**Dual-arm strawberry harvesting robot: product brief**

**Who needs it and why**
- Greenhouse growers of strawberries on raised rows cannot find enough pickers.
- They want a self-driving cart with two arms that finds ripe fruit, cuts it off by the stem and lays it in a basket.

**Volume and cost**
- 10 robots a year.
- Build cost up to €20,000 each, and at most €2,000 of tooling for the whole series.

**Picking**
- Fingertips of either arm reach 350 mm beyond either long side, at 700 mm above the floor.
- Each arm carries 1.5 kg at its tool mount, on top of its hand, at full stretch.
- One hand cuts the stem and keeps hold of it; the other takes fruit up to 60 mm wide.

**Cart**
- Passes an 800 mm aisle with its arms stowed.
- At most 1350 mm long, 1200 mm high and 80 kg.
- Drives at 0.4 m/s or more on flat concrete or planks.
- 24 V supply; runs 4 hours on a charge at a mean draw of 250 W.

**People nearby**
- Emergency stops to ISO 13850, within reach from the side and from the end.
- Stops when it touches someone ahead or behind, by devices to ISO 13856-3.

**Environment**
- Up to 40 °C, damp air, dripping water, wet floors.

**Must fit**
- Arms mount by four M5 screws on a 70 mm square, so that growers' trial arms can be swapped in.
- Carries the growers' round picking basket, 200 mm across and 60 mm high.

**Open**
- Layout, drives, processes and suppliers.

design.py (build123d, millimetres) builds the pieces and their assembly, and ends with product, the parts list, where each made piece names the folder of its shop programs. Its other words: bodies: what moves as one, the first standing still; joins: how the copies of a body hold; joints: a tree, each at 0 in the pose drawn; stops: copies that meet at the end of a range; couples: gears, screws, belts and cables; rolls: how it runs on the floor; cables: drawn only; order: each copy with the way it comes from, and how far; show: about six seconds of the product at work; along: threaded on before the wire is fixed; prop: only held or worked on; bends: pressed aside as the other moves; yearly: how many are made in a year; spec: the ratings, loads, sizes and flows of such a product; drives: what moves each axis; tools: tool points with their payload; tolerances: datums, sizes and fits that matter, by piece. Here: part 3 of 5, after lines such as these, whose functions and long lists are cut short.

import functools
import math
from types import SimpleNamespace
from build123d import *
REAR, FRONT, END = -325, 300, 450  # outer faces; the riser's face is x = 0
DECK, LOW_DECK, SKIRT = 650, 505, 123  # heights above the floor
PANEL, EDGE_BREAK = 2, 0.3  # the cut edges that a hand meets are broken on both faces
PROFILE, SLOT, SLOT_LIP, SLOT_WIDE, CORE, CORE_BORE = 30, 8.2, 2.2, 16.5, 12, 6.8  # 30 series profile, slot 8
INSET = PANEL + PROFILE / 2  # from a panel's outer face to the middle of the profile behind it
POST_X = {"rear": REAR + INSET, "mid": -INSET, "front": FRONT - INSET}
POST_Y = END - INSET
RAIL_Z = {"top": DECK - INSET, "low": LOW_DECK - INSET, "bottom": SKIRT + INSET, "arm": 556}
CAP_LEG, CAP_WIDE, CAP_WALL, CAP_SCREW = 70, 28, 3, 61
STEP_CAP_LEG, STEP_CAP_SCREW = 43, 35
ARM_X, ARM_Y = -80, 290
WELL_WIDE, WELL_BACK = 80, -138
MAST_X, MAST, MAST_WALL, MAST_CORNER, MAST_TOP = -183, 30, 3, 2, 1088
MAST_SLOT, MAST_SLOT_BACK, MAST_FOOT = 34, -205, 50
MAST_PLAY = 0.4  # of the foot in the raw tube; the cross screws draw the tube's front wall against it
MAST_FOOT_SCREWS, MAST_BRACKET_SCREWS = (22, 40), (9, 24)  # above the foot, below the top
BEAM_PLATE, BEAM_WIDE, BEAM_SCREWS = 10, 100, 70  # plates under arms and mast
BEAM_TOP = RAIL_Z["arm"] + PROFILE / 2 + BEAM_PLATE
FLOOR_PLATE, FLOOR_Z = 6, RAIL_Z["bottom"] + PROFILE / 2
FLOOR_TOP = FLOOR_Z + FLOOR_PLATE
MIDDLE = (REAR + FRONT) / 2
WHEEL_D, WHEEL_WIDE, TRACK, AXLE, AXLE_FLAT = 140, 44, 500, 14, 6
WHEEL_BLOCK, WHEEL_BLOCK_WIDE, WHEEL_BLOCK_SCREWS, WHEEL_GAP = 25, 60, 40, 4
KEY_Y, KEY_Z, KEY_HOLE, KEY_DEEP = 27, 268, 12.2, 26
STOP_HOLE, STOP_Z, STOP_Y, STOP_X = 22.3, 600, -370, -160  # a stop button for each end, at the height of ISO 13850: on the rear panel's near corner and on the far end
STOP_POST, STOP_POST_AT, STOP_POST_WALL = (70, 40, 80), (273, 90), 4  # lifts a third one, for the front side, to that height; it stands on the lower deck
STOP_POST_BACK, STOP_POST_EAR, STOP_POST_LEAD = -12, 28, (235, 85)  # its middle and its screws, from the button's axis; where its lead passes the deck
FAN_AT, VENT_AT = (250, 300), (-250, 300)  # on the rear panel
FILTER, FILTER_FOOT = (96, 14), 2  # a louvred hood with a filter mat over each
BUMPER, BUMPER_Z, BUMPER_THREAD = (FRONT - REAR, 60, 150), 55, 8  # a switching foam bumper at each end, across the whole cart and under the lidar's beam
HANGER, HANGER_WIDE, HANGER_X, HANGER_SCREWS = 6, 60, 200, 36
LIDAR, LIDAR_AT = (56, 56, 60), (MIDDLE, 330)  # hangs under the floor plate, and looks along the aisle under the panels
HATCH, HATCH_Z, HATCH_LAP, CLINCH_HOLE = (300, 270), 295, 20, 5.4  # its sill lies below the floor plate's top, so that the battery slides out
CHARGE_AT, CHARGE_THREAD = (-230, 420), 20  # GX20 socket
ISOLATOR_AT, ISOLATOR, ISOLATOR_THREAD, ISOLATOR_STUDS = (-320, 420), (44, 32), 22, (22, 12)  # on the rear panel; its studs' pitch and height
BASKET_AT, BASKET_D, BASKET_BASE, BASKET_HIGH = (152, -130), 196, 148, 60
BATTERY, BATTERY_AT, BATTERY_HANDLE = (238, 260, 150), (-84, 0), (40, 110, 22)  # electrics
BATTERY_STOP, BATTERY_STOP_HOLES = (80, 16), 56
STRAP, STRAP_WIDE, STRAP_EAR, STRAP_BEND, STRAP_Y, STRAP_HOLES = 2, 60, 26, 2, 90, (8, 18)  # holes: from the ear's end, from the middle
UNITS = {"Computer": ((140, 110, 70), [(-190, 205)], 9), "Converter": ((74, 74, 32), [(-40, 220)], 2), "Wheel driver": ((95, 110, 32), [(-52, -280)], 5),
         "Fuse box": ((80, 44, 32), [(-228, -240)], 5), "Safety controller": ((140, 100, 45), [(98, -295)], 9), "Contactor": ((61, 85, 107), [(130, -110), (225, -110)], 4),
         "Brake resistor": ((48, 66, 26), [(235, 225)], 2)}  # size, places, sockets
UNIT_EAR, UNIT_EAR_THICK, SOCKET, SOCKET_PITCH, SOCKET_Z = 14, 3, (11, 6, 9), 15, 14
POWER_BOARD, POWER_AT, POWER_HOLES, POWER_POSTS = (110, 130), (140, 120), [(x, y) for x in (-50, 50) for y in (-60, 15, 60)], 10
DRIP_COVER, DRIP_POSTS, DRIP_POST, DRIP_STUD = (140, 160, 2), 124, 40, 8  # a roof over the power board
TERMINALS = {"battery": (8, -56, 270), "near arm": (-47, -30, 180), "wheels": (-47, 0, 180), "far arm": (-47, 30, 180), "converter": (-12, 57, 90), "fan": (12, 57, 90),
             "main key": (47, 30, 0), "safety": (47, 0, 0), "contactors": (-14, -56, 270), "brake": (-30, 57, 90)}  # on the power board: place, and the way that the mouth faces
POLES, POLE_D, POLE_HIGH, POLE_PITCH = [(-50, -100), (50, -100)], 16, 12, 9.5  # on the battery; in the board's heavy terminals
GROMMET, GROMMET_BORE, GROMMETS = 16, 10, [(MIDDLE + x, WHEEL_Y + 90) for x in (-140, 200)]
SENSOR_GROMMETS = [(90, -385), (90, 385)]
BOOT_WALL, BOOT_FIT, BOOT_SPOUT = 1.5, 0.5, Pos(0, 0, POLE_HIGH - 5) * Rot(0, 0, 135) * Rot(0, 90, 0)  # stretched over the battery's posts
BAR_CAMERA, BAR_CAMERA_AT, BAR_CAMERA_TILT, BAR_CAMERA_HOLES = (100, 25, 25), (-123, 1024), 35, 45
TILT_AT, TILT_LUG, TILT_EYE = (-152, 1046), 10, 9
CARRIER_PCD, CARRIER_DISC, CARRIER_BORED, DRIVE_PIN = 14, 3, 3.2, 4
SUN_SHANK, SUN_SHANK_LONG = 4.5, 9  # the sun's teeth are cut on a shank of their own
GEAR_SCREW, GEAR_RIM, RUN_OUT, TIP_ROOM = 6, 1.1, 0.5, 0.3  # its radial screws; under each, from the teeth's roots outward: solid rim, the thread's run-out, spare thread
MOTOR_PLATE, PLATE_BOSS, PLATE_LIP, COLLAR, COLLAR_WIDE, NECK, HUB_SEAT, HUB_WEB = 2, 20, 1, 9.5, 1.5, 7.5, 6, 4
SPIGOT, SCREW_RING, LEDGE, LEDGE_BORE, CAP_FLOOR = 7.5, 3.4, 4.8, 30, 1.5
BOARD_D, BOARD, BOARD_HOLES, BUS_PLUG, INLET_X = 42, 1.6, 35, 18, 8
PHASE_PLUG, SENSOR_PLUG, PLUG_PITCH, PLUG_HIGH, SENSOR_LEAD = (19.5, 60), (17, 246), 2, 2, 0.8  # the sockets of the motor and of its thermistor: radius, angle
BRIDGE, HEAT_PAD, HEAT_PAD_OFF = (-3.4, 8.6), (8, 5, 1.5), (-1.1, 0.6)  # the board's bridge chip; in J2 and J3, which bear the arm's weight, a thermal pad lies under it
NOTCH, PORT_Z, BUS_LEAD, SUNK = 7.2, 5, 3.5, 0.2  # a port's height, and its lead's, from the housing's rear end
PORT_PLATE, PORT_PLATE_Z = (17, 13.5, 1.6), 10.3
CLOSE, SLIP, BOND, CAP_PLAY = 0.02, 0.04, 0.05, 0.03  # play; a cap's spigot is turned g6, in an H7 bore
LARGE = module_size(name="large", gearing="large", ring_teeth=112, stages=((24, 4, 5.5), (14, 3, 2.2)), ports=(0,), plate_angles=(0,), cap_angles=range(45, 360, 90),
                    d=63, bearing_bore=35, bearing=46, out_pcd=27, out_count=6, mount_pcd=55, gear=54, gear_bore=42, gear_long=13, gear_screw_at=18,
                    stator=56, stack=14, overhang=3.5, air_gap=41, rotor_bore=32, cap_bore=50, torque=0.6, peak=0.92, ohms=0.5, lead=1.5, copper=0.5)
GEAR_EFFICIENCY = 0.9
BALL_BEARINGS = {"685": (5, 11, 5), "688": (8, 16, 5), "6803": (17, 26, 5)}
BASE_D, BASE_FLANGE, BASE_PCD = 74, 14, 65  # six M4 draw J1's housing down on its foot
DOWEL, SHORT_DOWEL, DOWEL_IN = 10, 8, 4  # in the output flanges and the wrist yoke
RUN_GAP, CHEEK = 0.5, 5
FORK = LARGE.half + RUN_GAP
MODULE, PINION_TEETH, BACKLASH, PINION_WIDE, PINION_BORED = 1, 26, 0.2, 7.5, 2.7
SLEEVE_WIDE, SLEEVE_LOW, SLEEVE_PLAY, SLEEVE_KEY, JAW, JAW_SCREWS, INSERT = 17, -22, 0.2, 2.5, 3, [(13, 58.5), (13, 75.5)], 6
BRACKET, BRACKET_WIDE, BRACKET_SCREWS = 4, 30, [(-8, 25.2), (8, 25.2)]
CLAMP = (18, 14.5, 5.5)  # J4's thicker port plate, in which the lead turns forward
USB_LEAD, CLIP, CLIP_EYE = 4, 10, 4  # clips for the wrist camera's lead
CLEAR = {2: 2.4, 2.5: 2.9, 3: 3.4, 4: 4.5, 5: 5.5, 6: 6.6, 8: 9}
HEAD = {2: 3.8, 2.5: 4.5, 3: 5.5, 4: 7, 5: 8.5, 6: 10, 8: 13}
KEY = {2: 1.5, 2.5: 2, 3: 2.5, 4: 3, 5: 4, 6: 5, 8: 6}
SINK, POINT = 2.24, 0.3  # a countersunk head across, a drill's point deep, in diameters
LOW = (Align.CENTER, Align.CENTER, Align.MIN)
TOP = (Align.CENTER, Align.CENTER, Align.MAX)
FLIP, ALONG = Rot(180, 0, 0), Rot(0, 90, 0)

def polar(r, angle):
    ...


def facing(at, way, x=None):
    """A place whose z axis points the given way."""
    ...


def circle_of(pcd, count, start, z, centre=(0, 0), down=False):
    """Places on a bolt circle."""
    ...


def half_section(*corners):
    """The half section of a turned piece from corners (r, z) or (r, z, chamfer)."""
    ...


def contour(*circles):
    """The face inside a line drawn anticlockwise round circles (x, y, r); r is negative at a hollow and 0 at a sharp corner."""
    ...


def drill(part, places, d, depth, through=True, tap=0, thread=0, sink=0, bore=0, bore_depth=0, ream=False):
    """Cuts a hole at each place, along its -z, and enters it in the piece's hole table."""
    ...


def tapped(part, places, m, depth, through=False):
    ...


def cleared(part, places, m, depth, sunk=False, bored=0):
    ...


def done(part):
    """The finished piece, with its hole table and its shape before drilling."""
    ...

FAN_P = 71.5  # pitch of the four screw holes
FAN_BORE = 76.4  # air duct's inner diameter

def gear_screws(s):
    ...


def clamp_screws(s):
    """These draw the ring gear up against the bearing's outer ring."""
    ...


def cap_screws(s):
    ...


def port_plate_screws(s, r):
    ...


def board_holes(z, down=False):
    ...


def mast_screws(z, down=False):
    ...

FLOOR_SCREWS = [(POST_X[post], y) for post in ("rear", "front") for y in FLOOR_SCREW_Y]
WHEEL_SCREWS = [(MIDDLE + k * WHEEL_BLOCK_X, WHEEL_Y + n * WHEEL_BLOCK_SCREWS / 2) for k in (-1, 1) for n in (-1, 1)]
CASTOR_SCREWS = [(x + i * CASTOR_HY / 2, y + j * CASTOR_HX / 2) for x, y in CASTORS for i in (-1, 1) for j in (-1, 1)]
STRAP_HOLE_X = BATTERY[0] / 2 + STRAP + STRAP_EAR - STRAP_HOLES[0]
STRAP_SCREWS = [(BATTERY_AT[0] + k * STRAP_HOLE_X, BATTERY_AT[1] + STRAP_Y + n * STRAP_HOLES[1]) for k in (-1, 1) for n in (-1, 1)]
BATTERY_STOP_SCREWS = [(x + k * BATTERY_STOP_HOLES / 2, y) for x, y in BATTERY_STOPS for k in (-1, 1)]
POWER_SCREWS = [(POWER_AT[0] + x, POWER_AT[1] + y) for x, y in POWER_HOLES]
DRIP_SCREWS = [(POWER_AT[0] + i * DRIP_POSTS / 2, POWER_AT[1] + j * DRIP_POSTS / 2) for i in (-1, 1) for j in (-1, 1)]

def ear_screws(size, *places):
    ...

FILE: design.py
def make_floor_plate():
    on_top = lambda spots: [Pos(x, y, FLOOR_PLATE) for x, y in spots]
    with BuildPart() as part:
        with BuildSketch():
            with Locations((MIDDLE, 0)):
                RectangleRounded(FRONT - REAR - 2 * PANEL - 2, 2 * POST_Y - PROFILE - 2, 5)
            with Locations(*GROMMETS, *SENSOR_GROMMETS):
                Circle(GROMMET / 2, mode=Mode.SUBTRACT)  # for the leads of wheels, bumpers and lidar
        extrude(amount=FLOOR_PLATE)
        cleared(part, on_top(FLOOR_SCREWS), 6, FLOOR_PLATE)
        cleared(part, on_top(WHEEL_SCREWS + CASTOR_SCREWS), 8, FLOOR_PLATE)
        tapped(part, on_top(STRAP_SCREWS + BATTERY_STOP_SCREWS + DRIP_SCREWS + ear_screws(LIDAR, LIDAR_AT) + [p for size, places, _ in UNITS.values() for p in ear_screws(size, *places)]), 4, FLOOR_PLATE, through=True)
        tapped(part, on_top(POWER_SCREWS), 3, FLOOR_PLATE, through=True)
    return done(part)


AXLE_SCREWS = (-6, 6)


def make_wheel_block():
    """Hangs under the floor plate; the axle runs along z."""
    top = FLOOR_Z - WHEEL_D / 2
    with BuildPart() as part:
        with BuildSketch():
            add(contour((0, 0, 20), (WHEEL_BLOCK_WIDE / 2, top, 0), (-WHEEL_BLOCK_WIDE / 2, top, 0)))
        extrude(amount=WHEEL_BLOCK / 2, both=True)
        drill(part, [Pos(0, 0, WHEEL_BLOCK / 2)], AXLE, WHEEL_BLOCK, ream=True)
        tapped(part, [facing((k * WHEEL_BLOCK_SCREWS / 2, top, 0), (0, 1, 0)) for k in (-1, 1)], 8, 17)
        tapped(part, [facing((0, -20, z), (0, -1, 0)) for z in AXLE_SCREWS], 6, 20 - AXLE_FLAT, through=True)
    return done(part)


def make_hub_stator():
    """The hub motor's axle, with its flat, and the stator; z = 0 is the middle of the wheel block."""
    inner = WHEEL_BLOCK / 2 + WHEEL_GAP
    with BuildPart() as part:
        revolve(half_section((3.5, -WHEEL_BLOCK / 2 - 2), ((AXLE - SLIP) / 2, -WHEEL_BLOCK / 2 - 2, 0.5), ((AXLE - SLIP) / 2, WHEEL_BLOCK / 2), (10, WHEEL_BLOCK / 2), (10, inner + 8),
                             (48, inner + 8), (48, inner + WHEEL_WIDE - 8), (0, inner + WHEEL_WIDE - 8), (0, inner + 8), (3.5, inner + 8)), Axis.Z)
        with Locations((0, -AXLE_FLAT, WHEEL_BLOCK / 2 - 1)):
            Box(AXLE, AXLE, 2 * WHEEL_BLOCK, align=(Align.CENTER, Align.MAX, Align.MAX), mode=Mode.SUBTRACT)
    return part.part


def make_hub_wheel():
    inner, r = WHEEL_BLOCK / 2 + WHEEL_GAP, WHEEL_D / 2
    outer = inner + WHEEL_WIDE
    with BuildPart() as part:
        revolve(half_section((10.03, inner + 2), (54, inner + 2), (56, inner), (r, inner, 4), (r, outer, 4), (56, outer), (54, outer - 2), (0, outer - 2), (0, outer - 7.9),
                             (48.5, outer - 7.9), (48.5, inner + 7.9), (10.03, inner + 7.9)), Axis.Z)
    return part.part


# ================================================================ panels and caps
CORNERS = [(Vector(x, y * END, z), Vector(sx, -y, sz)) for y in (-1, 1)
           for x, z, sx, sz in ((REAR, DECK, 1, -1), (0, DECK, -1, -1), (FRONT, LOW_DECK, -1, -1), (REAR, SKIRT, 1, 1), (FRONT, SKIRT, -1, 1))]  # each with its three ways inward
AXES = (Vector(1, 0, 0), Vector(0, 1, 0), Vector(0, 0, 1))


def cap_screw_places(inward=Vector(1, 1, 1)):
    """On a corner cap's outer faces, from the cabinet's corner; x runs along the leg."""
    ways = [a * a.dot(inward) for a in AXES]
    return [facing(ways[leg] * (CAP_SCREW - CAP_WALL) + ways[3 - leg - face] * INSET - ways[face] * CAP_WALL, -ways[face], ways[leg]) for leg in range(3) for face in range(3) if face != leg]


def step_screw_places(side):
    """On a step cap's outer faces, from the inner corner of the step; side is -1 at the near end."""
    return [facing((-INSET, side * CAP_WALL, STEP_CAP_SCREW), (0, side, 0), (0, 0, 1)), facing((STEP_CAP_SCREW, side * CAP_WALL, -INSET), (0, side, 0), (1, 0, 0)),
            facing((CAP_WALL, -side * INSET, STEP_CAP_SCREW), (1, 0, 0), (0, 0, 1)), facing((STEP_CAP_SCREW, -side * INSET, CAP_WALL), (0, 0, 1), (1, 0, 0))]


def z_of(place):
    return place.z_axis.direction


CORNER_SCREWS = [[Pos(at) * p for p in cap_screw_places(inward) if z_of(p).Z > -0.5] for at, inward in CORNERS]
STEP_SCREWS = [[Pos(0, side * END, LOW_DECK) * p for p in step_screw_places(side)] for side in (-1, 1)]
BUMPERS = [facing((MIDDLE, side * END, BUMPER_Z), (0, side, 0), (-side, 0, 0)) for side in (-1, 1)]  # on the end panel's face
HANGER_TOP = RAIL_Z["bottom"] - BUMPER_Z


def hanger_screws(y, z, hangers=(-HANGER_X, HANGER_X)):
    return [Pos(x + k * HANGER_SCREWS / 2, y, z) for x in hangers for k in (-1, 1)]


STOP_POST_SCREWS = [facing((POST_X["front"], STOP_POST_AT[1] + k * STOP_POST_EAR, LOW_DECK + CAP_WALL), (0, 0, 1), (0, 1, 0)) for k in (-1, 1)]
PANEL_SCREWS = [p for group in CORNER_SCREWS + STEP_SCREWS for p in group] + [at * p for at in BUMPERS for p in hanger_screws(HANGER_TOP, CAP_WALL)] + STOP_POST_SCREWS


def make_corner_cap():
    """Wraps the corner at the origin; its three legs run along +x, +y and +z."""
    leg, wide = CAP_LEG - CAP_WALL, CAP_WIDE - CAP_WALL
    with BuildPart() as part:
        for k in range(3):
            with BuildSketch(Plane(-AXES[k] * CAP_WALL, x_dir=AXES[k - 2], z_dir=AXES[k])):
                add(contour((-CAP_WALL, -CAP_WALL, 0), (leg, -CAP_WALL, 0), (leg, wide - 5, 0), (leg - 5, wide, 0), (wide, wide, 0), (wide, leg - 5, 0), (wide - 5, leg, 0), (-CAP_WALL, leg, 0)))
            extrude(amount=CAP_WALL)
        cleared(part, cap_screw_places(), 4, CAP_WALL, sunk=True)
    return part.part


def make_step_cap(side):
    wide, leg = CAP_WIDE - CAP_WALL - 2, STEP_CAP_LEG
    with BuildPart() as part:
        with BuildSketch(Plane.XZ):
            add(contour((-wide, -wide, 0), (leg - 4, -wide, 0), (leg, 4 - wide, 0), (leg, CAP_WALL, 0), (CAP_WALL, CAP_WALL, 0), (CAP_WALL, leg, 0), (4 - wide, leg, 0), (-wide, leg - 4, 0)))
        extrude(amount=CAP_WALL, dir=(0, side, 0))
        with BuildSketch(Plane.XZ):
            Polygon((0, 0), (leg, 0), (leg, CAP_WALL), (CAP_WALL, CAP_WALL), (CAP_WALL, leg), (0, leg), align=None)
        extrude(amount=wide + 1, dir=(0, -side, 0))
        cleared(part, step_screw_places(side), 4, CAP_WALL, sunk=True)
    return part.part


PANEL_PLACES = {"upper": Pos(0, 0, DECK - PANEL), "lower": Pos(0, 0, LOW_DECK - PANEL), "side": facing((0, PANEL - END, 0), (0, -1, 0), (1, 0, 0)),
                "riser": facing((-PANEL, 0, 0), (1, 0, 0), (0, 1, 0)), "front": facing((FRONT - PANEL, 0, 0), (1, 0, 0), (0, 1, 0)), "rear": facing((REAR, 0, 0), (1, 0, 0), (0, 1, 0))}


def panel(name, corners, cut_outs=()):
    """A flat panel with a hole for each cap screw that meets it."""
    near = [(PANEL_PLACES[name].inverse() * p) for p in PANEL_SCREWS]
    with BuildPart() as part:
        with BuildSketch():
            Polygon(*corners, align=None)
            with Locations(*[(p.position.X, p.position.Y) for p in near if abs(z_of(p).Z) > 0.5 and abs(p.position.Z - PANEL / 2) < CAP_WALL + PANEL]):
                Circle(CLEAR[4] / 2, mode=Mode.SUBTRACT)
            for shape in cut_outs:
                add(shape, mode=Mode.SUBTRACT)
        extrude(amount=PANEL)
    return part.part


def box_corners(x0, y0, x1, y1):
    return (x0, y0), (x1, y0), (x1, y1), (x0, y1)


def make_upper_deck():
    slots = [(-ARM_Y, WELL_WIDE, WELL_BACK), (0, MAST_SLOT, MAST_SLOT_BACK), (ARM_Y, WELL_WIDE, WELL_BACK)]
    return panel("upper", box_corners(REAR, -END, -PANEL, END), [Pos(0, y) * RectangleRounded(-2 * back, wide, 1.5) for y, wide, back in slots])


def make_lower_deck():
    return panel("lower", box_corners(-PANEL, -END, FRONT - PANEL - 1, END), [Pos(*STOP_POST_LEAD) * Circle(GROMMET_BORE / 2)])


def make_riser():
    return panel("riser", box_corners(-END, LOW_DECK, END, DECK))


def make_side_panel(stop=False):
    rear, front, low, top = REAR + PANEL, FRONT - PANEL, LOW_DECK - PANEL, DECK - PANEL
    return panel("side", ((rear, SKIRT), (front, SKIRT), (front, low), (-PANEL, low), (-PANEL, top), (rear, top)), [Pos(STOP_X, STOP_Z) * Circle(STOP_HOLE / 2)] * stop)


def make_front_panel():
    return panel("front", box_corners(-END, SKIRT, END, LOW_DECK), [Pos(k * KEY_Y, KEY_Z) * Circle(KEY_HOLE / 2) for k in (-1, 1)])


STOP_BUTTONS = [facing((REAR, STOP_Y, STOP_Z), (-1, 0, 0), (0, 0, 1)), facing((STOP_X, END, STOP_Z), (0, 1, 0), (0, 0, 1)),
                facing((*STOP_POST_AT, LOW_DECK + STOP_POST[2]), (0, 0, 1), (0, 1, 0))]
FAN_SCREWS, VENT_SCREWS = ([(y + i * FAN_P / 2, z + j * FAN_P / 2) for i in (-1, 1) for j in (-1, 1)] for y, z in (FAN_AT, VENT_AT))


HATCH_SCREWS = [(i * (HATCH[0] + HATCH_LAP) / 2, HATCH_Z + j * (HATCH[1] - HATCH_LAP) / 2) for i in (-1, 1) for j in (-1, 0, 1)]


def make_stop_post():
    """Hollow and open below; the button's axis is x = 0, and its ears are screwed to the rail under the deck's front edge."""
    long, wide, high = STOP_POST
    rail = POST_X["front"] - STOP_POST_AT[0]
    with BuildPart() as part:
        with BuildSketch(), Locations((STOP_POST_BACK, 0)):
            RectangleRounded(long, wide, 6)
        extrude(amount=high)
        with BuildSketch(), Locations((rail, 0)):
            RectangleRounded(24, 2 * STOP_POST_EAR + 16, 5)
        extrude(amount=HANGER)
        with BuildSketch(), Locations((STOP_POST_BACK, 0)):
            RectangleRounded(long - 6, wide - 6, 3)
        extrude(amount=high - STOP_POST_WALL, mode=Mode.SUBTRACT)
        with Locations((0, 0, high)):
            Cylinder(STOP_HOLE / 2, 3 * STOP_POST_WALL, mode=Mode.SUBTRACT)
        cleared(part, [Pos(rail, k * STOP_POST_EAR, HANGER) for k in (-1, 1)], 4, HANGER)
    return part.part


def make_hatch():
    with BuildPart() as part:
        with BuildSketch():
            with Locations((0, HATCH_Z)):
                RectangleRounded(HATCH[0] + 2 * HATCH_LAP, HATCH[1] + 2 * HATCH_LAP, 10)
            with Locations(*HATCH_SCREWS):
                Circle(CLEAR[4] / 2 + 0.25, mode=Mode.SUBTRACT)
        extrude(amount=PANEL)
    return part.part


def make_rear_panel():
    """With the stop button, the isolator, the charging socket, the hatch, the fan's grille and the air inlet."""
    grille = [Pos(y, z + 8 * k) * SlotOverall(2 * round(math.sqrt(37 ** 2 - (8 * k) ** 2)), 5) for y, z in (FAN_AT, VENT_AT) for k in range(-4, 5)]
    holes = [((STOP_Y, STOP_Z), STOP_HOLE), (ISOLATOR_AT, ISOLATOR_THREAD + 0.3), (CHARGE_AT, CHARGE_THREAD + 0.2)] + [(p, CLEAR[4]) for p in FAN_SCREWS + VENT_SCREWS] + [(p, CLINCH_HOLE) for p in HATCH_SCREWS]
    return panel("rear", box_corners(-END, SKIRT, END, DECK - PANEL), grille + [Pos(0, HATCH_Z) * RectangleRounded(*HATCH, 10)] + [Pos(*p) * Circle(d / 2) for p, d in holes])


# ================================================================ mast
MAST_LONG = MAST_TOP - BEAM_TOP


def mast_side(z, r=MAST / 2):
    return Pos(r, 0, z) * ALONG


def make_mast():
    with BuildPart() as part:
        with BuildSketch():
            RectangleRounded(MAST, MAST, MAST_CORNER)
            Rectangle(MAST - 2 * MAST_WALL, MAST - 2 * MAST_WALL, mode=Mode.SUBTRACT)
        extrude(amount=MAST_LONG)
        cleared(part, [mast_side(z) for z in MAST_FOOT_SCREWS], 4, MAST_WALL)
        tapped(part, [mast_side(MAST_LONG - z) for z in MAST_BRACKET_SCREWS], 3, MAST_WALL, through=True)
    return done(part)


def make_mast_foot():
    wide = MAST - 2 * MAST_WALL - MAST_PLAY
    with BuildPart() as part:
        with BuildSketch(), Locations((MAST_PLAY / 2, 0)):
            RectangleRounded(wide, wide, 2)
        extrude(amount=MAST_FOOT)
        chamfer(part.edges().group_by(Axis.Z)[-1], 1)
        tapped(part, mast_screws(0, down=True), 5, 12)
        tapped(part, [mast_side(z, MAST / 2 - MAST_WALL) for z in MAST_FOOT_SCREWS], 4, 11)
    return done(part)


def make_mast_plug():
    inner = MAST - 2 * MAST_WALL
    with BuildPart() as part:
        with BuildSketch():
            RectangleRounded(MAST, MAST, MAST_CORNER)
        extrude(amount=3)
        Box(inner, inner, 6, align=TOP)
        Box(inner - 4, inner - 4, 6, align=TOP, mode=Mode.SUBTRACT)
    return part.part


MAST_FACE, BRACKET_BACK = MAST_X + MAST / 2, 7
BAR_SEAT = facing((BAR_CAMERA_AT[0], 0, BAR_CAMERA_AT[1]), (1, 0, 0), (0, 1, 0)) * Rot(BAR_CAMERA_TILT, 0, 0) * Pos(0, 0, -BAR_CAMERA[2] / 2)


def make_mast_bracket():
    """Drawn from the side, about the tilt bolt; the camera's cradle lies against z = 0."""
    face, top = MAST_FACE - TILT_AT[0], MAST_TOP - TILT_AT[1]
    with BuildPart() as part:
        with BuildSketch():
            with Locations((face, top)):
                Rectangle(BRACKET_BACK - 0.5, top + TILT_EYE, align=(Align.MIN, Align.MAX))
        extrude(amount=TILT_LUG, both=True)
        with BuildSketch():
            add(contour((0, 0, TILT_EYE), (face, TILT_EYE + 3, 0), (face, -TILT_EYE, 0)))
            Circle(CLEAR[5] / 2, mode=Mode.SUBTRACT)
        extrude(amount=TILT_LUG)
        cleared(part, [Pos(face + BRACKET_BACK - 0.5, top - z, 0) * ALONG for z in MAST_BRACKET_SCREWS], 3, BRACKET_BACK)
    return part.part


def make_camera_cradle():
    """The bar camera's back lies on z = 0."""
    eye = (BAR_SEAT.inverse() * Pos(TILT_AT[0], 0, TILT_AT[1])).position
    with BuildPart() as part:
        with BuildSketch():
            RectangleRounded(*BAR_CAMERA[:2], 12)
        extrude(amount=-BRACKET - 1)
        with BuildSketch(Plane.YZ):
            add(contour((eye.Y, eye.Z, TILT_EYE), (11, -BRACKET, 0), (-11, -BRACKET, 0)))
            with Locations((eye.Y, eye.Z)):
                Circle(CLEAR[5] / 2, mode=Mode.SUBTRACT)
        extrude(amount=TILT_LUG)
        cleared(part, [Pos(k * BAR_CAMERA_HOLES / 2, 0, -BRACKET - 1) * FLIP for k in (1, -1)], 3, BRACKET + 1)
    return part.part


def make_basket():
    """Rounds of weavers pass in and out of the stakes, on a coiled base, under a thick, twisted rim."""
    rounds, stakes, cane, rim, twists = 11, 13, 2.4, 5.5, 39
    step = (BASKET_HIGH - 2 * rim) / rounds
    wall = lambda t: BASKET_BASE / 2 + (BASKET_D / 2 - rim - BASKET_BASE / 2) * math.sin(t * math.pi / 2.3) / math.sin(math.pi / 2.3)
    with BuildPart() as part:
        coils = [p for k in range(12, 0, -1) for p in ((6 * k, 3), (6 * k - 1.5, 5), (6 * k - 4.5, 5))]
        revolve(half_section((0, 0), (BASKET_BASE / 2 - 2, 0), (BASKET_BASE / 2, 3), *coils, (0, 3)), Axis.Z)
        waves = lambda r, k: Wire.make_polygon([(*polar(r + 1.3 * (-1) ** (n // 2 + k), 90 * n / stakes), 2 + k * step) for n in range(4 * stakes)])
        add([Solid.extrude(Face(waves(wall(k / rounds) + cane, k), [waves(wall(k / rounds) - cane, k)]), (0, 0, step)) for k in range(rounds + 1)])
        with Locations((0, 0, BASKET_HIGH - rim)):
            Torus(BASKET_D / 2 - rim, rim - 1)
        with BuildSketch(*[Rot(0, 0, 360 * k / twists) * facing((BASKET_D / 2 - rim, 0, BASKET_HIGH - rim), (1, 1, 0), (1, -1, 0)) for k in range(twists)]):
            SlotOverall(2.7 * rim, 2 * rim)
        extrude(amount=cane, both=True)
    return part.part


# ================================================================ electrics
def make_battery():
    with BuildPart() as part:
        Box(*BATTERY, align=LOW)
        fillet(part.edges().filter_by(Axis.Y).group_by(Axis.Z)[-1], 6)
        with Locations(*[(x, y, BATTERY[2]) for x, y in POLES]):
            Cylinder(POLE_D / 2, POLE_HIGH, align=LOW)  # terminals
        with BuildSketch(Plane.XY.offset(BATTERY[2] / 2)), Locations((-BATTERY[0] / 2, 0)):
            RectangleRounded(2 * BATTERY_HANDLE[0], BATTERY_HANDLE[1], 20)
            offset(amount=-4, mode=Mode.SUBTRACT)
        extrude(amount=BATTERY_HANDLE[2])  # the handle, toward the hatch
    return part.part


def make_battery_strap():
    half, high, foot = BATTERY[0] / 2, BATTERY[2], BATTERY[0] / 2 + STRAP + STRAP_EAR
    r, big = STRAP_BEND, STRAP_BEND + STRAP
    side = [(half - r, high - r, -r), (half + big, big, big), (foot, 0, 0), (foot, STRAP, 0), (half + big, big, -r), (half - r, high - r, big)]
    with BuildPart() as part:
        with BuildSketch(Plane.XZ):
            add(contour(*side, *[(-x, z, r) for x, z, r in side[::-1]]))
        extrude(amount=STRAP_WIDE / 2, both=True)
        with Locations(*[(k * STRAP_HOLE_X, n * STRAP_HOLES[1]) for k in (-1, 1) for n in (-1, 1)]):
            Cylinder(CLEAR[4] / 2, 4 * STRAP, mode=Mode.SUBTRACT)
    return part.part


def make_battery_stop():
    with BuildPart() as part:
        with BuildSketch():
            RectangleRounded(*BATTERY_STOP, 3)
            with GridLocations(BATTERY_STOP_HOLES, 1, 2, 1):
                Circle(CLEAR[5] / 2, mode=Mode.SUBTRACT)  # wide, so that it is pushed up to the battery
        extrude(amount=FLOOR_PLATE)
    return part.part


def make_charge_socket():
    """GX20; the panel's back lies on z = 0, and the plug comes from +z."""
    r = CHARGE_THREAD / 2
    with BuildPart() as part:
        revolve(half_section((0, 10), (8.5, 10), (8.5, 13), (r, 13, 0.4), (r, 0), (12, 0), (12, -2.5), (r, -2.5), (r, -8.5), (0, -8.5)), Axis.Z)
        with Locations(*circle_of(11, 2, 0, 10)):
            Cylinder(1.25, 8, align=TOP, mode=Mode.SUBTRACT)
    return part.part


def make_isolator():
    """With its key in; the panel's back lies on z = 0."""
    r, (d, deep) = ISOLATOR_THREAD / 2, ISOLATOR
    with BuildPart() as part:
        revolve(half_section((0, 14), (r, 14, 0.8), (r, 0), (d / 2, 0), (d / 2, -deep, 2), (0, -deep)), Axis.Z)
        with BuildSketch(Plane.YZ), Locations((0, 20)):
            RectangleRounded(18, 20, 4)
        extrude(amount=2.5, both=True)
        with Locations(*circle_of(ISOLATOR_STUDS[0], 2, 0, -deep)):
            Cylinder(7, ISOLATOR_STUDS[1], align=TOP)  # shrouded studs
    return part.part


def make_pole_boot():
    """A rubber cap on a battery post, with a spout for the lead."""
    r = POLE_D / 2
    with BuildPart() as part:
        Cylinder(r + BOOT_WALL, POLE_HIGH + BOOT_WALL, align=LOW)
        with Locations(BOOT_SPOUT):
            Cylinder(3 + BOOT_WALL, POLE_D, align=LOW)
            Cylinder(3, POLE_D, align=LOW, mode=Mode.SUBTRACT)
        Cylinder(r - BOOT_FIT / 2, POLE_HIGH, align=LOW, mode=Mode.SUBTRACT)
    return part.part


def make_air_filter():
    """Lies on the panel with z = 0; its louvres shed water toward -y."""
    side, deep = FILTER
    with BuildPart() as part:
        with BuildSketch():
            RectangleRounded(side, side, 6)
        extrude(amount=deep)
        Cylinder(FAN_BORE / 2, deep / 2, align=LOW, mode=Mode.SUBTRACT)
        for y in range(-28, 29, 8):
            with Locations(Pos(0, y, deep / 2) * Rot(45, 0, 0) * Pos(0, 0, -3)):
                Box(2 * round(math.sqrt(34 ** 2 - y ** 2)), 4, 2 * deep, align=LOW, mode=Mode.SUBTRACT)
        drill(part, [Pos(0, 0, deep) * p for p in GridLocations(FAN_P, FAN_P, 2, 2).local_locations], CLEAR[4], deep, bore=9, bore_depth=deep - FILTER_FOOT)
    return part.part


def make_drip_cover():
    with BuildPart() as part:
        with BuildSketch():
            RectangleRounded(*DRIP_COVER[:2], 6)
            with GridLocations(DRIP_POSTS, DRIP_POSTS, 2, 2):
                Circle(CLEAR[4] / 2 + 0.25, mode=Mode.SUBTRACT)
        extrude(amount=DRIP_COVER[2])
    return part.part


def make_cover_post():
    flats, pitch = 7, 0.7
    with BuildPart() as part:
        Cylinder(0.59 * flats, DRIP_POST, align=LOW)
        chamfer(part.edges().filter_by(GeomType.CIRCLE), 0.08 * flats)
        with BuildSketch():
            RegularPolygon(flats / 2, 6, major_radius=False, rotation=30)
        extrude(amount=DRIP_POST, mode=Mode.INTERSECT)
        with Locations((0, 0, DRIP_POST)):
            Cylinder(2, DRIP_STUD, align=TOP, mode=Mode.SUBTRACT)
        Cylinder(2 - 0.65 * pitch, 1.5 * pitch, align=TOP)
        with Locations((0, 0, -1.5 * pitch)):
            Cylinder(2, DRIP_STUD - 1.5 * pitch, align=TOP)
        chamfer(part.edges().group_by(Axis.Z)[0], 0.6 * pitch)
    return part.part


def make_cable_plug():
    """Split; it seals the mast camera's lead in the mast plate, whose top is z = 0."""
    r, bore = GROMMET / 2, USB_LEAD / 2
    with BuildPart() as part:
        revolve(half_section((bore, 3), (r + 2, 3, 1.5), (r + 2, 0), (r, 0), (r, -BEAM_PLATE, 1), (bore, -BEAM_PLATE)), Axis.Z)
    return part.part


def make_unit(name, finned=True):
    """A bought unit in a case with two mounting ears and a row of sockets."""
    (long, wide, high), _, sockets = UNITS[name]
    with BuildPart() as part:
        Box(long, wide, high, align=LOW)
        if finned:
            with Locations((0, 0, high)), GridLocations(8, 1, int(long / 8) - 1, 1):
                Box(4, wide, 6, align=TOP, mode=Mode.SUBTRACT)
        Box(long + 2 * UNIT_EAR, wide / 2, UNIT_EAR_THICK, align=LOW)
        with GridLocations(long + UNIT_EAR, 1, 2, 1):
            Cylinder(CLEAR[4] / 2, 4 * UNIT_EAR_THICK, mode=Mode.SUBTRACT)
        with Locations((0, (wide + SOCKET[1]) / 2, SOCKET_Z)):
            with GridLocations(SOCKET_PITCH, 1, sockets, 1):
                Box(SOCKET[0] + 2, SOCKET[1], SOCKET[2] + 2)
                Box(*SOCKET, mode=Mode.SUBTRACT)
    return part.part


def make_lidar():
    """Stands on z = 0, with its window at the top."""
    long, wide, high = LIDAR
    with BuildPart() as part:
        Box(long, wide, high - 22, align=LOW)
        fillet(part.edges().filter_by(Axis.Z), 6)
        Cylinder(wide / 2 - 2, high, align=LOW)
        Box(long + 2 * UNIT_EAR, wide / 2, UNIT_EAR_THICK, align=LOW)
        with GridLocations(long + UNIT_EAR, 1, 2, 1):
            Hole(CLEAR[4] / 2)
    return part.part


def make_bumper():
    """Skinned foam on an aluminium rail, whose back is z = 0."""
    with BuildPart() as part:
        Box(*BUMPER, align=LOW)
        fillet(part.edges().group_by(Axis.Z)[-1], 12)
        with Locations(*hanger_screws(0, 0)):
            Cylinder(2, BUMPER_THREAD, align=LOW, mode=Mode.SUBTRACT)
    return part.part


def make_bumper_hanger():
    """Carries the bumper below the frame's bottom rail."""
    with BuildPart() as part:
        with BuildSketch(), Locations((0, -BUMPER[1] / 2)):
            RectangleRounded(HANGER_WIDE, HANGER_TOP + (BUMPER[1] + PROFILE) / 2, 5, align=(Align.CENTER, Align.MIN))
        extrude(amount=HANGER)
        cleared(part, [p for y in (0, HANGER_TOP) for p in hanger_screws(y, HANGER, (0,))], 4, HANGER)
    return done(part)


def make_grommet():
    r, bore = GROMMET / 2, GROMMET_BORE / 2
    with BuildPart() as part:
        revolve(half_section((bore, -2, 0.6), (r + 1, -2, 1.2), (r + 1, 0), (r, 0), (r, FLOOR_PLATE), (r + 1.5, FLOOR_PLATE), (r + 1.5, FLOOR_PLATE + 2, 0.8), (bore, FLOOR_PLATE + 2, 0.6)), Axis.Z)
    return part.part


def make_power_board():
    with BuildPart() as part:
        Box(*POWER_BOARD, BOARD, align=LOW)
        with Locations(*POWER_HOLES):
            Cylinder(1.6, 2 * BOARD, mode=Mode.SUBTRACT)
    return part.part


def make_board_post():
    with BuildPart() as part:
        with BuildSketch():
            Circle(3)
            Circle(1.6, mode=Mode.SUBTRACT)
        extrude(amount=POWER_POSTS)
    return part.part


def make_key_switch():
    """With its key in the lock; the panel's face is z = 0."""
    with BuildPart() as part:
        revolve(half_section((0, 4), (8, 4, 1), (8, 0), (6, 0), (6, -10), (5.4, -10), (5.4, -KEY_DEEP), (0, -KEY_DEEP)), Axis.Z)
        with BuildSketch(Plane.YZ):
            with Locations((0, 6)):
                Rectangle(6, 6)
            with Locations((0, 11)):
                RectangleRounded(14, 10, 4)
                Circle(2, mode=Mode.SUBTRACT)
        extrude(amount=1, both=True)
    return part.part


# ================================================================ fasteners
def make_screw(kind, m, long):
    """The head bears on z = 0, and a countersunk head is flush with it."""
    r = m / 2
    head = {"Cap": [(0, m), (HEAD[m] / 2, m, m / 10), (HEAD[m] / 2, 0), (r, 0)],
            "Button": [(0, 0.55 * m), (0.4 * m, 0.55 * m), (0.7 * m, 0.35 * m), (min(0.95 * m, 7), 0.08 * m), (min(0.95 * m, 7), 0), (r, 0)],
            "Sunk": [(0, 0), (SINK * r, 0), (r, r - SINK * r)], "Set": [(0, 0), (r, 0)]}[kind]
    with BuildPart() as part:
        revolve(half_section(*head, (r, -long, 0.12 * m), (0, -long)), Axis.Z)
        with BuildSketch(Plane.XY.offset(head[0][1])):
            RegularPolygon((KEY[m] if kind == "Cap" else 0.6 * m) / 2, 6, major_radius=False)
        extrude(amount=-(0.55 if kind == "Cap" else 0.33) * m, mode=Mode.SUBTRACT)
    return part.part


def make_nut(m, flats, high, collar=0):
    """A lock nut has a collar with a nylon ring."""
    with BuildPart() as part:
        if collar:
            revolve(half_section((m / 2, high), (0.47 * flats, high), (0.4 * flats, high + collar), (m / 2, high + collar)), Axis.Z)
        with BuildSketch():
            RegularPolygon(flats / 2, 6, major_radius=False)
            Circle(m / 2, mode=Mode.SUBTRACT)
        extrude(amount=high)
    return part.part


def make_clinch_nut():
    with BuildPart() as part:
        revolve(half_section((2, 2), (3.95, 2), (3.95, 0), (CLINCH_HOLE / 2, 0), (CLINCH_HOLE / 2, -0.9), (2, -0.9)), Axis.Z)
    return part.part


def make_washer(bore, d, thick):
    with BuildPart() as part:
        Cylinder(d / 2, thick, align=LOW)
        Hole(bore / 2)
    return part.part


def make_dowel(long):
    with BuildPart() as part:
        revolve(half_section((0, 0), (DRIVE_PIN / 2, 0, 0.4), (DRIVE_PIN / 2, long, 0.4), (0, long)), Axis.Z)
    return part.part


def make_insert():
    with BuildPart() as part:
        Cylinder(2, INSERT, align=TOP)
        Cylinder(1.5, INSERT, align=TOP, mode=Mode.SUBTRACT)
    return part.part


# ================================================================ where each copy goes, what holds it, and in what order
PLACES, BODIES = {}, {"frame": []}
JOINS, JOINTS, COUPLES, STOPS, DRIVES, TOOLS, CABLES, ORDER, ROLLING = [], [], [], [], [], [], [], [], []
UP, DOWN = Vector(0, 0, 1), Vector(0, 0, -1)


def xyz(v):
    return [round(c, 4) + 0 for c in v]


def put(name, place, body="frame"):
    PLACES.setdefault(name, []).append(place)
    BODIES.setdefault(body, []).append(copy := f"{name}-{len(PLACES[name])}")
    return copy


def copies(name, piece):
    return [place * piece for place in PLACES[name]]


def fit(steps, what, way=None, travel=20):
    """The next step: these copies come from that way. Gives back the first of them."""
    what = [what] if isinstance(what, str) else what
    steps.append({"put": what, **({"from": xyz(way), "travel": travel} if way else {})})
    return what[0]


def fit_group(steps, name, group, way=None, travel=20):
    steps.append({"group": name, "steps": group})
    fit(steps, "@" + name, way, travel)


def screws(steps, name, places, body="frame", via=None, clear=12):
    """Screws go in along their axes, those of one direction in one step; via is the way out to open air, where they need one."""
    ways = {}
    for place in places:
        ways.setdefault(tuple(xyz(z_of(place))), []).append(put(name, place, body))
    for way, names in ways.items():
        travel = float(name.split()[2].split("x")[1]) + 1
        steps.append({"put": names, "path": [xyz(Vector(way) * (travel + clear)), xyz(via)]}) if via else fit(steps, names, way, travel)


def hinge(name, on, moves, place, sign=1, **more):
    JOINTS.append({"name": name, "type": "hinge", "on": on, "moves": moves, "at": xyz(place.position), "axis": xyz(z_of(place) * sign), **more})


def lead(d, *runs, finish="black rubber"):
    """A cable through runs (body, place, point, point, ...). A point may carry its direction; without one the cable heads on between its neighbours."""
    stations = [(body, (place * Pos(*p[:3])).position, z_of(place * facing((0, 0, 0), p[3:])) if p[3:] else None) for body, place, *points in runs for p in points]
    chords = [(b[1] - a[1]).normalized() for a, b in zip(stations, stations[1:])]
    ways = [(come + go).normalized() for come, go in zip(chords[:1] + chords, chords + chords[-1:])]
    CABLES.append({"d": d, "finish": finish, "through": [[body, xyz(at), xyz(given or way)] for (body, at, given), way in zip(stations, ways)]})


def ball_bearing(name, place, outer_body, inner_body):
    return [put(f"Bearing {name} outer ring", place, outer_body), put(f"Bearing {name} inner ring", place, inner_body)]


def wire_motor(s, case, body):
    """Three phase leads and the thermistor's pair, plugged in while the cap is off; their spare length, which lies round the board's rim, is left out"""
    board, bend = -s.cap_front - LEDGE + BOARD, 3 * s.lead
    start, end = board + PLUG_HIGH / 2, 1 - s.cap_front
    out, up = polar(1, math.degrees(math.acos(1 - (end - start) / bend)))
    for k, colour in ((-1, "red"), (0, "yellow"), (1, "blue")):
        lead(s.lead, (body, case * Rot(0, 0, PHASE_PLUG[1]) * Pos(PHASE_PLUG[0], k * PLUG_PITCH), (0, 0, start, 1, 0, 0), (bend * up, 0, end, out, 0, up)), finish=f"{colour} plastic")
    lead(SENSOR_LEAD, (body, case * Rot(0, 0, SENSOR_PLUG[1]), (SENSOR_PLUG[0], 0, board + PLUG_HIGH), (s.air_gap / 2 + 2.4, 0, end)), finish="white plastic")

def drive_unit(joint, s, case, output, case_body, output_body, sign, speed, pinion=False, base=False):
    """A joint module without its rear cap: its assembly steps, its rotor and its drive."""
    steps, out, rotor = [], z_of(case), f"{joint} rotor"
    part = lambda name, place, body: put(f"{name} {s.name}", place, body)
    housing = fit(steps, put("Housing base", case) if base else part("Housing", case, case_body))
    rings = [part("Output bearing outer ring", case, case_body), part("Output bearing inner ring", output, output_body)]
    fit(steps, rings, -out, s.long)
    seal = fit(steps, part("Seal", case, case_body), out, 5)
    flange = fit(steps, part("Output flange", output, output_body), out, 10)
    gears = [put(f"Ring gear {s.gearing}", case, case_body), put(f"Planet carrier {s.gearing}", output, output_body)] + [part("First stage", output, output_body) for _ in s.stages[1:]]
    fit(steps, gears, -out, s.long)
    screws(steps, "Sunk screw M2x12", [case * p for p in clamp_screws(s)], case_body)
    screws(steps, f"Sunk screw M2.5x{GEAR_SCREW}", [case * p for p in gear_screws(s)], case_body)
    if pinion:
        JOINS.append([fit(steps, put("Short dowel pin", output * Pos(0, 0, -DOWEL_IN), output_body), out, 10), flange, "press"])
        fit(steps, put("Pinion", output, output_body), out, 10)
    seat = PINION_WIDE - PINION_BORED if pinion else -CARRIER_BORED
    screws(steps, "Cap screw M2.5x16" if pinion else "Cap screw M2.5x8", [output * p for p in circle_of(CARRIER_PCD, 3, 0, seat)], output_body)
    spindle = []
    plate = fit(spindle, part("Motor plate", case * Pos(0, 0, -s.gear_back), case_body))
    bearings = [ball_bearing("688", case * Pos(0, 0, -s.gear_back - PLATE_LIP - k * BALL_BEARINGS["688"][2]), case_body, rotor) for k in (1, 2)]
    for pair in bearings:
        fit(spindle, pair, -out, 12)
    shaft = fit(spindle, part("Rotor shaft", case, rotor), -out, 25)
    sun = fit(spindle, put(f"Sun gear {s.gearing}", case, rotor), out, SUN_SHANK_LONG + 3)  # pressed in against the shaft's collar; the spindle then slides in by hand, and is turned until the teeth mesh
    bell = []
    hub = fit(bell, part("Rotor hub", case, rotor))
    magnets = fit(bell, part("Rotor", case, rotor), out, 20)
    fit_group(spindle, f"{joint} rotor bell", bell, -out, 22)
    magnet = fit(spindle, put("Encoder magnet", case * Pos(0, 0, -s.hub_back), rotor), -out, 4)
    fit_group(steps, f"{joint} spindle", spindle, -out, 45)
    stator = fit(steps, [part("Stator", case, case_body), part("Windings", case, case_body)], -out, 32)
    JOINS.extend([[seal, housing, "press"], [plate, housing, "glue"], [sun, shaft, "press"], [shaft, hub, "press"],
                  [magnets, hub, "glue"], [magnet, shaft, "glue"], [stator, housing, "glue"], *[j for o, i in bearings for j in ([o, plate, "press"], [o, plate, "glue"], [i, shaft, "glue"])]])
    hinge(rotor, case_body, rotor, case * Pos(0, 0, -s.stack_front))
    COUPLES.append({"follows": rotor, "drive": joint, "ratio": sign * s.ratio, "between": [sun, gears[-1]], "unit": True})
    DRIVES.append({"joint": joint, "by": [stator, magnets], "rated": round(s.torque * s.ratio * GEAR_EFFICIENCY, 1), "peak": round(s.peak * s.ratio * GEAR_EFFICIENCY, 1), "speed": speed, "brake": False})
    wire_motor(s, case, case_body)
    return steps, flange


def fit_board(steps, name, seat, body):
    fit(steps, put(name, seat, body), z_of(seat), 20)
    screws(steps, "Cap screw M2x4", [seat * p for p in board_holes(BOARD)], body)


def rear_of(s, case):
    return case * Pos(0, 0, -s.long)


def close_module(steps, joint, s, case, body, unit, tied=None, via=None, screwed=True):
    """The driver board goes into the cap, the motor is plugged in, and the drive unit goes over them; tied is the screw whose place a longer one takes."""
    fit_board(steps, "Driver board", rear_of(s, case) * Pos(0, 0, SPIGOT - LEDGE), body)
    fit_group(steps, f"{joint} drive", unit, z_of(case), 12)
    if screwed:
        screws(steps, "Sunk screw M2.5x6", [case * p for k, p in enumerate(cap_screws(s)) if k != tied], body, via)


def cover_port(steps, s, case, body, turn=0, plugged=True, base=False, clamp=False, way=None):
    """A lead is plugged into the closed module from outside, and a plate is screwed over its boot."""
    at, name, d = case * Rot(0, 0, turn), "base" if base else s.name, BASE_D if base else s.d
    plate, size, screw = ("Cable clamp", CLAMP, "Sunk screw M2x8") if clamp else (f"Port plate {name}", PORT_PLATE, "Sunk screw M2x4")
    if plugged:
        fit(steps, put(f"Port bush {name}", rear_of(s, at), body), at.x_axis.direction, d / 2 - BUS_PLUG + 1)
    fit(steps, put(plate, at, body), way or at.x_axis.direction, 5)
    screws(steps, screw, [at * p for p in port_plate_screws(s, d / 2 + size[2])], body)


def cross_module(joint, s, case, body, unit, tied=None, coiled=None):
    steps = []
    cap = fit(steps, put(f"Idler cap {s.name}", rear_of(s, case), body))
    if s is LARGE:
        JOINS.append([fit(steps, put("Thermal pad", rear_of(s, case) * Pos(*BRIDGE, CAP_FLOOR) * Pos(*HEAT_PAD_OFF), body), z_of(case), 10), cap, "glue"])
    close_module(steps, joint, s, case, body, unit, tied)
    if coiled:
        JOINS.append([fit(steps, put("Stub bush", coiled * Pos(0, 0, -FORK - CHEEK), body), -z_of(case), 5), cap, "press"])
    return steps


def port(s, case, body, way, turn=0, clear=PORT_PLATE[2]):
    """The run of a lead out of (way 1) or into (-1) a module's port, from the boot of its plug."""
    return body, case * Rot(0, 0, turn), *[(r, 0, PORT_Z - s.long, way, 0, 0) for r in (BOARD_D / 2 + 1, s.d / 2 + clear)][::way]


def socket(name, k, way, copy=0):
    """The run of a lead out of or into a unit's socket."""
    size, places, count = UNITS[name]
    return "frame", Pos(*places[copy], FLOOR_TOP + SOCKET_Z), *[((k - (count - 1) / 2) * SOCKET_PITCH, size[1] / 2 + y, 0, 0, way, 0) for y in (0, 12)][::way]


def terminal(name):
    """The run of a lead out of a terminal of the power board."""
    x, y, heading = TERMINALS[name]
    return "frame", Pos(POWER_AT[0] + x, POWER_AT[1] + y, FLOOR_TOP + POWER_POSTS + BOARD + 4) * Rot(0, 0, heading), (5, 0, 0, 1, 0, 0)


def inside(*points):
    """A run through the cabinet."""
    return "frame", Pos(), *points
